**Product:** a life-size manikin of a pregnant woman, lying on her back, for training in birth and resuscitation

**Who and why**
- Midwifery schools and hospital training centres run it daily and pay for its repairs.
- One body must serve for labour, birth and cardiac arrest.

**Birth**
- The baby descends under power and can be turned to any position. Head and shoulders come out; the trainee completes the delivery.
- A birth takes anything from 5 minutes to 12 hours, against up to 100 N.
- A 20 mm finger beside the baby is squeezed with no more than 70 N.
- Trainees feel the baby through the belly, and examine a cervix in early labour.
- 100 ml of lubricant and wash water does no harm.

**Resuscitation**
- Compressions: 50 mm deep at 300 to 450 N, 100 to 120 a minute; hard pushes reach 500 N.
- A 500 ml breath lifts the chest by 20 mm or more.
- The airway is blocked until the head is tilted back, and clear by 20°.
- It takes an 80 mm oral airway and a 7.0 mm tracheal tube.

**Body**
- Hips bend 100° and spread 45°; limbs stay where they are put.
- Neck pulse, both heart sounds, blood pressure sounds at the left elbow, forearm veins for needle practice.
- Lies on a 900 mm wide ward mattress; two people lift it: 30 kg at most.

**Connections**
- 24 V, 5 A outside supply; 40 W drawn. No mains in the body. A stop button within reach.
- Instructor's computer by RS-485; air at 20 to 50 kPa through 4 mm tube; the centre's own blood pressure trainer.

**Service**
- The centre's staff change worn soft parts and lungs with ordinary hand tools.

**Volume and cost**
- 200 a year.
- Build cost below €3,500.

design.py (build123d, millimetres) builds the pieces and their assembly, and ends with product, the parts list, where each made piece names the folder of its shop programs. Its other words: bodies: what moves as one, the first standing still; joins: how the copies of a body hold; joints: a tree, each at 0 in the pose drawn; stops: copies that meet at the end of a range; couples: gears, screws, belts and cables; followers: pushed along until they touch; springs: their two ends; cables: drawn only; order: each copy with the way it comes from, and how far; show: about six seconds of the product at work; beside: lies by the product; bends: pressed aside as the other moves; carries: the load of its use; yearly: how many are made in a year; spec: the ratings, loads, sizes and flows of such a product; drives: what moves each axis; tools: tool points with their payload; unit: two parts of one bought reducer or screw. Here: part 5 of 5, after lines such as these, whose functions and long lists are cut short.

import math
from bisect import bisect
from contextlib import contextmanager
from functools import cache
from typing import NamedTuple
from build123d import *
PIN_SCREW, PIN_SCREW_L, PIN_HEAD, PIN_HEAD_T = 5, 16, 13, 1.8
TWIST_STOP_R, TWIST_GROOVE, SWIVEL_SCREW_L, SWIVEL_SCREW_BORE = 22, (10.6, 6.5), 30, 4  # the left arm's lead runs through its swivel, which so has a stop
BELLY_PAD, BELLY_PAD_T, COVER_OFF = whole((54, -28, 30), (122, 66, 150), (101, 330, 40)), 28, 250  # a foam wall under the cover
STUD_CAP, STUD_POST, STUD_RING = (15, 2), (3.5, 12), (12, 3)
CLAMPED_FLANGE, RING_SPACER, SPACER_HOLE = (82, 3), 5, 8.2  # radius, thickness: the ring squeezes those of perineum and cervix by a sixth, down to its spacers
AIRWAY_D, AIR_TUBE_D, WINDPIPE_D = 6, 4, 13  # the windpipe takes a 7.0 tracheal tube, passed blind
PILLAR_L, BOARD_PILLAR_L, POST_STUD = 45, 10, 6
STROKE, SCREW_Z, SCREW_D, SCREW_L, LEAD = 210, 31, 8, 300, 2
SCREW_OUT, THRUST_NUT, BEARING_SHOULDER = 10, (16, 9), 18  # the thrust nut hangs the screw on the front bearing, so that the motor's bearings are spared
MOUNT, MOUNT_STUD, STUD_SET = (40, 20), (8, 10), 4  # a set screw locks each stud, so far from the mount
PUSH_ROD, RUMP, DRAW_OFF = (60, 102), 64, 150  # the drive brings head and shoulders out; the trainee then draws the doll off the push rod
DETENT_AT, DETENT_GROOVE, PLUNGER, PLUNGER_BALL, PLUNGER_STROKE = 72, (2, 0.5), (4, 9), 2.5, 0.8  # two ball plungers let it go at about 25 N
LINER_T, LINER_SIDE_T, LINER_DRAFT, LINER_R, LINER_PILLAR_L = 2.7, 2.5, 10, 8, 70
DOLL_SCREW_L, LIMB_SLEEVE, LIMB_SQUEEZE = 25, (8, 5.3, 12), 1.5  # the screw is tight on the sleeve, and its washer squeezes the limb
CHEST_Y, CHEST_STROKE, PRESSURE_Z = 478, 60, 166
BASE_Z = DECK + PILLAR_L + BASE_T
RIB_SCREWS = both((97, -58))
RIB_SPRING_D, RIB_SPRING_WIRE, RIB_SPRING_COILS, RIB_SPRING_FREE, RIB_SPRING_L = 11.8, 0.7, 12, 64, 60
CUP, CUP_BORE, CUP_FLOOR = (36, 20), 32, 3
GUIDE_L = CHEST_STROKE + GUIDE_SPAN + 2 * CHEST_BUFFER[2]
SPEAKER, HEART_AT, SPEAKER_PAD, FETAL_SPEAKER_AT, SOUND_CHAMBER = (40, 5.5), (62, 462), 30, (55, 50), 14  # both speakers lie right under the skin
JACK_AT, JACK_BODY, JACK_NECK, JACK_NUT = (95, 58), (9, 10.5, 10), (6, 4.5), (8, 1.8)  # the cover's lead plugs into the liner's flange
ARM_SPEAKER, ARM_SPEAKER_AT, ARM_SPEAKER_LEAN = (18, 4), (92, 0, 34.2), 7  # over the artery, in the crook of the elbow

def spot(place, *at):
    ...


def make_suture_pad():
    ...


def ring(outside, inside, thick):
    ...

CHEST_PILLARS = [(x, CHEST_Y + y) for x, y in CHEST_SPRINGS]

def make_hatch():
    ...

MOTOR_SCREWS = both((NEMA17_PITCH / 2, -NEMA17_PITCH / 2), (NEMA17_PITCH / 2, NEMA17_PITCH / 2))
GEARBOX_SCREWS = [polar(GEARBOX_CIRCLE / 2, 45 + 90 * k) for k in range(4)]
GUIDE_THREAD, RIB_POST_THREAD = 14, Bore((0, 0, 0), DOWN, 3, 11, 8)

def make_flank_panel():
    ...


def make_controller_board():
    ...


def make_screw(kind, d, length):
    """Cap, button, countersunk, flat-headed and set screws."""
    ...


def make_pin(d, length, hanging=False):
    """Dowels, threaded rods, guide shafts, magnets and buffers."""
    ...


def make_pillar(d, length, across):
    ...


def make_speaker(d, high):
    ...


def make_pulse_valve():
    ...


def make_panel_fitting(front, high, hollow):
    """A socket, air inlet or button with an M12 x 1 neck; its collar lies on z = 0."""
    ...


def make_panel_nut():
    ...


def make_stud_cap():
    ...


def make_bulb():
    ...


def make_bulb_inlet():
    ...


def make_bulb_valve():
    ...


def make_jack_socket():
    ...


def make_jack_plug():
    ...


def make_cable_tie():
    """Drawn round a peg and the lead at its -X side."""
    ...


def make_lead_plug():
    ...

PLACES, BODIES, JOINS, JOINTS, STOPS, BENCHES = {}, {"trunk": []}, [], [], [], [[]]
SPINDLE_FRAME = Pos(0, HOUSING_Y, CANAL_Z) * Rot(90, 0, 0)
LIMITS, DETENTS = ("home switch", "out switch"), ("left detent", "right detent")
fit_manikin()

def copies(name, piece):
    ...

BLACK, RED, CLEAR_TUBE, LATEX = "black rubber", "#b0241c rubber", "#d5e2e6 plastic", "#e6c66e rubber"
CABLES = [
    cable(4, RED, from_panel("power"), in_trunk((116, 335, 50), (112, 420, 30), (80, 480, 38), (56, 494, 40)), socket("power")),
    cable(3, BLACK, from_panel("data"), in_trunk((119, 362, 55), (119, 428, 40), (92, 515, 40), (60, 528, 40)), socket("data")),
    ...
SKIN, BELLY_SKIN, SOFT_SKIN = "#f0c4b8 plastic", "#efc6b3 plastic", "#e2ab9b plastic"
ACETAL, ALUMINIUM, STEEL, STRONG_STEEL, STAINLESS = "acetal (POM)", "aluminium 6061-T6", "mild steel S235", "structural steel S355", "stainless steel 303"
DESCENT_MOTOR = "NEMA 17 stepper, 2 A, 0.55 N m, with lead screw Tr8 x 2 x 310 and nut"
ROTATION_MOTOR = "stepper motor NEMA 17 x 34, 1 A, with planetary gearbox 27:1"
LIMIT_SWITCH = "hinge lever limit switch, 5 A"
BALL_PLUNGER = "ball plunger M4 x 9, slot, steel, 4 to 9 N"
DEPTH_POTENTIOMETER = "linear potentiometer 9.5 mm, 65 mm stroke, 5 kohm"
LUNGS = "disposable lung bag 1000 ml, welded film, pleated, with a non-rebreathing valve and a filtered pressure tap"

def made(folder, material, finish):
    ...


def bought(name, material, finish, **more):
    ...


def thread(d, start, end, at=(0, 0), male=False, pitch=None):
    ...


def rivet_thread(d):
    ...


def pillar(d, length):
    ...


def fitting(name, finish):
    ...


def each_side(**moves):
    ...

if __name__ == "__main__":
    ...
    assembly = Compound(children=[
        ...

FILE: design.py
        *copies("Controller board", make_controller_board()),  # Controller board
        *copies("Hatch", make_hatch()),  # Hatch
        *copies("Hatch screw", make_screw("sunk", 4, 12)),  # Hatch screw
        *copies("Speaker", make_speaker(*SPEAKER)),  # Speaker
        *copies("Speaker pad", make_pin(SPEAKER[0], SPEAKER_PAD)),  # Speaker pad
        *copies("Jack socket", make_jack_socket()),  # Jack socket
        *copies("Jack nut", make_pillar(JACK_NECK[0], *JACK_NUT[::-1])),  # Jack nut
        *copies("Jack plug", make_jack_plug()),  # Jack plug
        *copies("Cable tie", make_cable_tie()),  # Cable tie
        *copies("Arm speaker", make_speaker(*ARM_SPEAKER)),  # Arm speaker
        *copies("Pulse valve", make_pulse_valve()),  # Pulse valve
        *copies("Flank panel", make_flank_panel()),  # Flank panel
        *copies("Panel screw", make_screw("button", 4, 16)),  # Panel screw
        *copies("Air inlet", make_panel_fitting(11, 9, 4)),  # Air inlet
        *copies("Power socket", make_panel_fitting(12, 8, 9)),  # Power socket
        *copies("Signal socket", make_panel_fitting(12, 8, 9)),  # Signal socket
        *copies("Stop button", make_panel_fitting(10, 7, 0)),  # Stop button
        *copies("Panel nut", make_panel_nut()),  # Panel nut
        *copies("Stud cap", make_stud_cap()),  # Stud cap
        *copies("Stud ring", ring(STUD_RING[0], STUD_POST[0], STUD_RING[1])),  # Stud ring
        *copies("Suture pad", make_suture_pad()),  # Suture pad
        *copies("Bulb", make_bulb()),  # Bulb
        *copies("Bulb valve", make_bulb_valve()),  # Bulb valve
        *copies("Bulb inlet", make_bulb_inlet()),  # Bulb inlet
        *copies("Lead plug", make_lead_plug()),  # Lead plug
    ])

product = {
    "name": "Birthing and resuscitation manikin",
    "yearly": 200,
    "pieces": {
        "Trunk": made("trunk", "PVC", SKIN),
        "Belly cover": made("belly_cover", "TPE", BELLY_SKIN),
        "Belly pad": made("belly_pad", "foam", SOFT_SKIN),
        "Chest skin": made("chest_skin", "silicone", SKIN),
        "Perineum": made("perineum", "silicone", SOFT_SKIN),
        "Cervix": made("cervix", "silicone", SOFT_SKIN),
        "Closed cervix": made("closed_cervix", "silicone", SOFT_SKIN),
        "Head": made("head", "PVC", SKIN),
        "Neck": made("neck", "PVC", SKIN),
        "Mouth": made("mouth", "PVC", "#a8484a plastic"),
        "Tongue": made("tongue", "foam", "#a8484a plastic"),
        "Soft windpipe": bought("thin-walled rubber tube 13 x 0.4, latex-free", "rubber CR", LATEX, tube=WINDPIPE_D),
        "Denture": bought("acrylic denture teeth, upper six", "acrylic", "white plastic"),
        "Eye": bought("acrylic doll's eye 24 mm", "acrylic", "white plastic"),
        "Iris": bought("acrylic doll's eye 24 mm", "acrylic", "#2a1c18 plastic"),
        "Wig": bought("wig, straight, shoulder length", "fabric", "#1b1719 fabric", grams=140),
        "Collar": made("collar", "foam", "#f4f1ea plastic"),
        "Collar tape": bought("hook-and-loop tape 50 mm", "fabric", "#f4f1ea fabric"),
        "Pulse bladder": bought("pulse bladder 12 mm, with a barbed foot", "rubber NR", SKIN),
        "Thigh": made("thigh", "PVC", SKIN),
        "Shank": made("shank", "PVC", SKIN),
        "Shin": made("shin", "PVC", SKIN),
        "Left foot": made("left_foot", "PVC", SKIN),
        "Right foot": made("right_foot", "PVC", SKIN),
        "Left shoulder": made("left_shoulder", "PVC", SKIN),
        "Right shoulder": made("right_shoulder", "PVC", SKIN),
        "Upper arm": made("upper_arm", "PVC", SKIN),
        "Forearm": made("forearm", "PVC", SKIN),
        "Left hand": made("left_hand", "PVC", SKIN),
        "Right hand": made("right_hand", "PVC", SKIN),
        "Hip knuckle": made("hip_knuckle", "PVC", SKIN),
        "Shoulder knuckle": made("shoulder_knuckle", "PVC", SKIN),
        "Neck knuckle": made("neck_knuckle", "PVC", SKIN),
        "Hip disc": made("hip_disc", ACETAL, SKIN),
        "Shoulder disc": made("shoulder_disc", ACETAL, SKIN),
        "Neck disc": made("neck_disc", ACETAL, "white plastic"),
        "Hip sleeve": made("hip_sleeve", STAINLESS, "stainless steel"),
        "Shoulder sleeve": made("shoulder_sleeve", STAINLESS, "stainless steel"),
        "Neck sleeve": made("neck_sleeve", STAINLESS, "stainless steel"),
        "Knee sleeve": made("knee_sleeve", STAINLESS, "stainless steel"),
        "Ankle sleeve": made("ankle_sleeve", STAINLESS, "stainless steel"),
        "Elbow sleeve": made("elbow_sleeve", STAINLESS, "stainless steel"),
        "Wrist sleeve": made("wrist_sleeve", STAINLESS, "stainless steel"),
        "Knee washer": made("knee_washer", "leather", "leather"),
        "Ankle and elbow washer": made("ankle_and_elbow_washer", "leather", "leather"),
        "Wrist washer": made("wrist_washer", "leather", "leather"),
        "Hip washer": made("hip_washer", "leather", "leather"),
        "Shoulder washer": made("shoulder_washer", "leather", "leather"),
        "Neck washer": made("neck_washer", "leather", "leather"),
        "Hip cheek bush": made("hip_cheek_bush", "PVC", SKIN),
        "Shoulder cheek bush": made("shoulder_cheek_bush", "PVC", SKIN),
        "Neck cheek bush": made("neck_cheek_bush", "PVC", SKIN),
        "Knee cheek bush": made("knee_cheek_bush", "PVC", SKIN),
        "Small cheek bush": made("small_cheek_bush", "PVC", SKIN),
        "Knee tongue bush": made("knee_tongue_bush", "PVC", SKIN),
        "Ankle tongue bush": made("ankle_tongue_bush", "PVC", SKIN),
        "Elbow tongue bush": made("elbow_tongue_bush", "PVC", SKIN),
        "Wrist tongue bush": made("wrist_tongue_bush", "PVC", SKIN),
        "Heavy spring pack": bought("disc spring stack, three DIN 2093 A12.5 in series on a thrust washer, preloaded", "spring steel", "blackened steel"),
        "Light spring pack": bought("disc spring stack, four DIN 2093 B12.5 in series on a thrust washer, preloaded", "spring steel", "blackened steel"),
        "Nested spring pack": bought("disc spring stack, three nested pairs of DIN 2093 A12.5 in series on a thrust washer, preloaded", "spring steel", "blackened steel"),
        "Left stop plate": made("left_stop_plate", STEEL, "#f0c4b8 paint"),
        "Right stop plate": made("right_stop_plate", STEEL, "#f0c4b8 paint"),
        "Stop plate screw": {"bought": "ISO10642 M4x16"},
        "Swivel plug": made("swivel_plug", ACETAL, "white plastic"),
        "Grooved swivel plug": made("grooved_swivel_plug", ACETAL, "white plastic"),
        "Pin screw": bought("wafer head socket screw M5x16", "stainless steel 304", "stainless steel", threads=[thread(PIN_SCREW, 0, -PIN_SCREW_L, male=True)]),
        "Painted pin screw": bought("wafer head socket screw M5x16, head painted", "stainless steel 304", "#f0c4b8 paint", threads=[thread(PIN_SCREW, 0, -PIN_SCREW_L, male=True)]),
        "Stud M10": {"bought": "ROD M10x55"},
        "Stud M8": {"bought": "ROD M8x50"},
        "Stop pin": {"bought": "ISO2338 8x35"},
        "Hip stop pin": {"bought": "ISO2338 10x45"},
        "Disc spring 10": bought("two disc springs 20 x 10.2 x 1.5, nested, preloaded", "spring steel", "blackened steel"),
        "Disc spring 8": bought("disc spring DIN 2093 A16, preloaded", "spring steel", "blackened steel"),
        "Locknut M10": {"bought": "ISO7040 M10"},
        "Locknut M8": {"bought": "ISO7040 M8"},
        "Locknut M6": {"bought": "ISO7040 M6"},
        "Locknut M4": {"bought": "ISO10511 M4"},
        "Large washer": bought("large washer ISO 7093 M8", "steel", "zinc steel"),
        "Rivet nut": bought("blind rivet nut M8, flat head, sheet 3-5.5, steel", "steel", "zinc steel", threads=[rivet_thread(8)]),
        "Swivel screw": {"bought": "ISO4762 M8x30"},
        "Hollow swivel screw": bought("hollow socket cap screw M8x30, bore 4", "steel", "blackened steel", threads=[thread(8, 0, -SWIVEL_SCREW_L, male=True)]),
        "Twist stop screw": {"bought": "ISO4762 M6x16"},
        "Chassis": made("chassis", STEEL, "zinc steel"),
        "Hip anchor": made("hip_anchor", STRONG_STEEL, "zinc steel"),
        "Floor screw": {"bought": "ISO10642 M6x20"},
        "Anchor screw": {"bought": "ISO10642 M6x25"},
        "Anchor stud": {"bought": "STUD M6x20"},
        "Front block": made("front_block", ALUMINIUM, "aluminium"),
        "Motor block": made("motor_block", ALUMINIUM, "aluminium"),
        "Block screw": {"bought": "ISO10642 M4x12"},
        "Shaft set screw": {"bought": "ISO4026 M4x10"},
        "Guide shaft": bought("linear shaft 12 h6 x 300, hardened and ground", "hardened shaft steel", "chrome"),
        "Buffer": {"bought": "FOOT 10x3"},
        "Descent motor": bought(DESCENT_MOTOR, "laminated steel", "black paint", grams=364, threads=[thread(3, 0, -4.5, at) for at in MOTOR_SCREWS]),
        "Lead screw": bought(DESCENT_MOTOR, "stainless steel 304", "rolled steel", grams=102, threads=[thread(SCREW_D, SCREW_L - 3, SCREW_L + SCREW_OUT, male=True, pitch=LEAD)]),
        "Lead nut": bought(DESCENT_MOTOR, "brass", "brass", grams=14),
        "Thrust nut": bought("clamping shaft nut Tr8 x 2", "steel", "blackened steel", threads=[thread(SCREW_D, 0, THRUST_NUT[1], pitch=LEAD)]),
        "Motor screw": {"bought": "ISO4762 M3x12"},
        "Nut screw": {"bought": "ISO4762 M3x10"},
        "Screw bearing outer ring": {"bought": "BEARING 608"},
        "Screw bearing inner ring": {"bought": "BEARING 608"},
        "Spindle bearing outer ring": {"bought": "BEARING 6801"},
        "Spindle bearing inner ring": {"bought": "BEARING 6801"},
        "Carriage": made("carriage", ALUMINIUM, "aluminium"),
        "Ball bush": bought("linear ball bush 12 x 21 x 30, standard, 410 N", "bearing steel 100Cr6", "steel", grams=32),
        "Switch plate": made("switch_plate", STEEL, "zinc steel"),
        "Washer M3": {"bought": "ISO7089 M3"},
        "Cable clamp": bought("self-adhesive cable clamp", "PA6", "white plastic"),
        "Limit switch": bought(LIMIT_SWITCH, "PBT-GF30", "black plastic", grams=2),
        "Switch lever": bought(LIMIT_SWITCH, "stainless steel 304", "stainless steel"),
        "Screw M2x10": {"bought": "ISO4762 M2x10"},
        "Riser": made("riser", ALUMINIUM, "aluminium"),
        "Riser screw": {"bought": "ISO4762 M5x100"},
        "Spindle housing": made("spindle_housing", ALUMINIUM, "aluminium"),
        "Rotation motor": bought(ROTATION_MOTOR, "steel", "black paint", grams=480, threads=[thread(4, 0, -8, at) for at in GEARBOX_SCREWS]),
        "Gearbox shaft": bought(ROTATION_MOTOR, "steel", "steel", grams=12),
        "Gearbox screw": {"bought": "ISO4762 M4x25"},
        "Spindle": made("spindle", STAINLESS, "stainless steel"),
        "Spindle set screw": {"bought": "ISO4026 M4x6"},
        "Circlip": bought("external circlip DIN 471 12", "spring steel", "blackened steel", flexible=True),
        "Index sensor": bought("Hall switch 5 V in flanged case", "ABS", "black plastic"),
        "Magnet": {"bought": "MAGNET 6x3"},
        "Drive adapter": made("drive_adapter", ALUMINIUM, "aluminium"),
        "Rubber mount": bought("rubber buffer mount 40 x 20 M8, two studs 10 mm, stainless plates, 55 Shore A", "rubber NBR", BLACK, grams=65, threads=[thread(MOUNT_STUD[0], z, z + MOUNT_STUD[1], male=True) for z in (-MOUNT_STUD[1], MOUNT[1])]),
        "Stud set screw": {"bought": "ISO4026 M4x8"},
        "Doll adapter": made("doll_adapter", STAINLESS, "stainless steel"),
        "Dog pin": {"bought": "ISO2338 3x10"},
        "Spring clip": bought("wire spring clip 2 mm, R shape", "spring steel", "stainless steel", flexible=True),
        "Hood": made("hood", "aluminium 5052-H32", "black paint"),
        "Doll": made("doll", "PVC", SKIN),
        "Doll socket": made("doll_socket", "PVC", "grey plastic"),
        "Plunger body": bought(BALL_PLUNGER, "steel", "blackened steel", threads=[thread(PLUNGER[0], 0, -PLUNGER[1], male=True)]),
        "Plunger ball": bought(BALL_PLUNGER, "steel", "chrome"),
        "Doll left leg": made("doll_left_leg", "silicone", SKIN),
        "Doll right leg": made("doll_right_leg", "silicone", SKIN),
        "Doll left arm": made("doll_left_arm", "silicone", SKIN),
        "Doll right arm": made("doll_right_arm", "silicone", SKIN),
        "Doll rivet nut": bought("blind rivet nut M5, flat head, sheet 0.5-3.5, stainless", "stainless steel 304", "stainless steel", threads=[rivet_thread(PIN_SCREW)]),
        "Doll sleeve": bought("round spacer M5 x 12, bore 5.3, outside 8, stainless", "stainless steel 304", "stainless steel"),
        "Doll washer": bought("large washer ISO 7093 M5, stainless", "stainless steel 304", "stainless steel"),
        "Doll screw": bought("wafer head socket screw M5x25", "stainless steel 304", "stainless steel", threads=[thread(PIN_SCREW, 0, -DOLL_SCREW_L, male=True)]),
        "Cervix ring": made("cervix_ring", STEEL, "zinc steel"),
        "Cervix screw": {"bought": "ISO10642 M4x20"},
        "Ring spacer": pillar(4, RING_SPACER),
        "Knurled nut": {"bought": "DIN466 M4"},
        "Liner": made("liner", "ABS", SOFT_SKIN),
        "Slot lip": made("slot_lip", "rubber NBR", BLACK),
        "Drain elbow": bought("flanged hose elbow 6 mm, for solvent cement", "ABS", "white plastic"),
        "Drain stopper": bought("hose stopper 6 mm", "PP", "white plastic"),
        "Placenta": made("placenta", "silicone", "#7a1f26 plastic"),
        "Lifting cushion": bought("bellows air cushion 75 x 130, welded film, lift 80, with a hook-and-loop back", "PVC film", "#e9e4dc plastic", grams=25),
        "Pillar": pillar(4, PILLAR_L),
        "Liner pillar": pillar(4, LINER_PILLAR_L),
        "Board pillar": pillar(3, BOARD_PILLAR_L),
        "Pillar screw": {"bought": "ISO10642 M4x12"},
        "Board pillar screw": {"bought": "ISO10642 M3x10"},
        "Sternum post": bought("male-female hexagon standoff M4 x 25", "brass", "brass", threads=[thread(4, 0, -POST_STUD, male=True)]),
        "Breath sensor": bought("pressure sensor module 0 to 4 kPa, 5 V, analogue", "PBT-GF30", "black plastic", grams=4),
        "Chest base": made("chest_base", STEEL, "zinc steel"),
        "Pressure plate": made("pressure_plate", STEEL, "zinc steel"),
        "Guide block": made("guide_block", ALUMINIUM, "aluminium"),
        "Guide rod": bought("linear shaft 12 h6 x 94, hardened and ground, tapped M5 at both ends", "hardened shaft steel", "chrome", threads=[thread(5, 0, GUIDE_THREAD), thread(5, GUIDE_L, GUIDE_L - GUIDE_THREAD)]),
        "Guide bush": bought("wrapped composite bush 12 x 14 x 10", "mild steel strip with sintered bronze and PTFE lining", "steel", grams=3),
        "Chest buffer": bought("polyurethane buffer ring 11.5 x 20 x 3, 90 Shore A", "TPU", BLACK),
        "Stop washer": bought("large or penny washer M5, 20 x 1.2, zinc steel", "steel", "zinc steel"),
        "Spring cup": made("spring_cup", ACETAL, "white plastic"),
        "Chest spring": made("chest_spring", "spring steel", "steel"),
        "Rib plate": made("rib_plate", "ABS", "white plastic"),
        "Rib post": made("rib_post", ACETAL, "white plastic"),
        "Rib spring": made("rib_spring", "spring steel", "steel"),
        "Depth sensor": bought(DEPTH_POTENTIOMETER, "aluminium", "black paint", grams=14),
        "Depth sensor rod": bought(DEPTH_POTENTIOMETER, "stainless steel 304", "stainless steel", threads=[thread(3, 0, -10, male=True)]),
        "Nut M3": {"bought": "ISO4032 M3"},
        "Sensor set screw": {"bought": "ISO4026 M4x8"},
        "Lung bag": bought(LUNGS, "PVC film", "#e9e4dc plastic", grams=30),
        "Lung valve": bought(LUNGS, "PP", "white plastic", grams=4),
        "Stomach bag": bought("stomach bag 300 ml, welded film, folded, with a 2 kPa inlet valve and a bleed", "PVC film", "#e9e4dc plastic", grams=8),
        "Button screw M3x6": {"bought": "ISO7380 M3x6"},
        "Button screw M3x8": {"bought": "ISO7380 M3x8"},
        "Button screw M4x6": {"bought": "ISO7380 M4x6"},
        "Button screw M4x8": {"bought": "ISO7380 M4x8"},
        "Button screw M4x16": {"bought": "ISO7380 M4x16"},
        "Button screw M5x12": {"bought": "ISO7380 M5x12"},
        "Controller board": made("controller_board", "FR4", "green"),
        "Hatch": made("hatch", "ABS", SKIN),

        "Hatch screw": {"bought": "ISO10642 M4x12"},
        "Speaker": bought("speaker 40 mm, 8 ohm, 1 W", "steel", "black plastic", grams=12),
        "Speaker pad": bought("self-adhesive foam pad 40 x 25", "foam", "grey plastic"),
        "Jack socket": bought("panel jack for a 3.5 mm mono plug, with M6 bush", "PA6-GF30", "black plastic", grams=1.2, threads=[thread(JACK_NECK[0], 0, JACK_NECK[1], male=True, pitch=0.5)]),
        "Jack nut": bought("panel nut M6 x 0.5", "brass", "nickel", threads=[thread(JACK_NECK[0], 0, JACK_NUT[1], pitch=0.5)]),
        "Jack plug": bought("moulded jack plug 3.5 mm, mono", "PVC", "black plastic", grams=3),
        "Cable tie": bought("cable tie 2.5 x 100, nylon, 80 N", "PA6", "white plastic", flexible=True),
        "Arm speaker": bought("speaker 18 mm, 8 ohm, 0.5 W", "steel", "black plastic", grams=2),
        "Pulse valve": bought("miniature 3/2 solenoid valve 24 V 2 W, 4 mm barbs", "PBT-GF30", "black plastic", grams=40),
        "Flank panel": made("flank_panel", "ABS", SKIN),
        "Panel screw": {"bought": "ISO7380 M4x16"},
        "Air inlet": fitting("push-in bulkhead fitting for 4 mm tube, M12", "#3f5fb0 plastic"),
        "Power socket": fitting("round panel socket M12, 2 pins, 24 V 5 A", "chrome"),
        "Signal socket": fitting("round panel socket M12, 3 pins", "chrome"),
        "Stop button": fitting("latching stop button 12 mm, normally closed, 24 V 5 A", "chrome"),
        "Panel nut": bought("panel nut M12 x 1", "brass", "chrome", threads=[thread(12, 0, -3)]),
        "Stud cap": bought("press stud 15 mm, cap with long post", "brass", "nickel"),
        "Stud ring": bought("press stud 15 mm, spring socket", "brass", "nickel"),
        "Suture pad": made("suture_pad", "foam", SOFT_SKIN),
        "Bulb": bought("inflating bulb with release valve", "rubber", "black rubber", grams=30),
        "Bulb valve": bought("inflating bulb with release valve", "brass", "chrome", grams=25),
        "Bulb inlet": bought("inflating bulb with release valve", "brass", "chrome", grams=3),
        "Lead plug": bought("moulded plug, 2 poles", "PVC", "black plastic"),
    },
    "bodies": BODIES,
    "joins": JOINS,
    "joints": JOINTS,
    "stops": STOPS,
    "couples": [{"follows": "lead screw", "drive": "descent", "ratio": -360 / LEAD, "between": ["Lead screw-1", "Lead nut-1"], "unit": True}],
    "drives": [
        {"joint": "descent", "by": ["Descent motor-1", "Lead screw-1"], "rated": 130, "peak": 260, "speed": 10},
        {"joint": "rotation", "by": ["Rotation motor-1", "Gearbox shaft-1"], "rated": 2, "peak": 3, "speed": 30},
    ],
    "tools": [{"on": "Doll adapter-1", "at": spot(SPINDLE_FRAME, 0, 0, PUSH_ROD[1]), "payload_kg": 2.5}],
    "springs": [
        *[{"copy": f"Chest spring-{k}", "from": ["trunk", [x, y, BASE_Z + CUP_FLOOR]], "to": ["chest", [x, y, PRESSURE_Z - CUP_FLOOR]]} for k, (x, y) in enumerate(CHEST_PILLARS, 1)],
        *[{"copy": f"Rib spring-{k}", "from": ["ribs", [x, CHEST_Y + y, PRESSURE_Z - RIB_SPRING_L]], "to": ["chest", [x, CHEST_Y + y, PRESSURE_Z]]} for k, (x, y) in enumerate(RIB_SCREWS, 1)],
    ],
    "followers": [
        *[{"joint": name, "between": [f"Switch lever-{k}", "Carriage-1"], "toward": 1} for k, name in enumerate(LIMITS, 1)],
        *[{"joint": name, "between": [f"Plunger ball-{k}", "Doll adapter-1"], "toward": 1} for k, name in enumerate(DETENTS, 1)],
    ],
    # Cervix and perineum stretch round the doll, the chest skin rises with the ribs, the slot's lips part round the riser, and the tongue flattens the windpipe: all are drawn at rest
    "bends": [["Tongue-1", "Neck knuckle-1"], *[[lip, part] for lip in ("Slot lip-1", "Slot lip-2") for part in ("Riser-1", "Riser screw-1", "Riser screw-2")]],
    # 24 V, 5 A from an outside supply: power socket, 3 A fuse, reverse diode; through the stop button to both motor drivers.
    #   Rotation motor: DRV8825 set to 0.75 A, which keeps the gearbox within its 3 N m, socket "rotation".
    #   Pulse valve, 0.09 A: MOSFET, socket "valve". Its air comes at 20 to 50 kPa from the compressor's regulator.
    # 5 V, 1 A from the board's converter: controller, RS-485 ("data"), two limit switches, index sensor, depth sensor, breath sensor, the outside cuff sensor,
    #   and an amplifier for each of the two heart speakers ("heart" on the rib plate, "fetal heart" in the belly cover). The arm's speaker has a lead of its own to the blood pressure trainer.
    "cables": CABLES,
    "order": BENCHES[0],
    "beside": ["Suture pad-1", "Bulb-1", "Bulb valve-1", "Bulb inlet-1"],
    "carries": [{"on": ["Rib plate-1"], "newtons": 500}],
    "spec": {"grams": 22500, "volts": 24, "watts": 40},
    "show": [
        {"move": {"cover": COVER_OFF, "cover plug": COVER_OFF, "closed cervix": 450, **each_side(hip_spread=18, hip_flex=20, knee=10, shoulder_lift=25, shoulder_swing=10)}, "seconds": 1.2},
        {"move": {"descent": 60, "rotation": 90}, "seconds": 1},
        {"move": {"descent": 160}, "seconds": 1.2},
        {"move": {"descent": STROKE, "rotation": 0}, "seconds": 1},
        {"move": {"delivery": DRAW_OFF}, "seconds": 0.8},
        *[{"move": {"chest": depth}, "seconds": 0.28} for depth in (55, 0, 55, 0)],
        {"move": {"neck tilt": -25}, "seconds": 0.5},
        *[{"move": {"breath": rise}, "seconds": 0.4} for rise in (6, 0)],
    ],
}
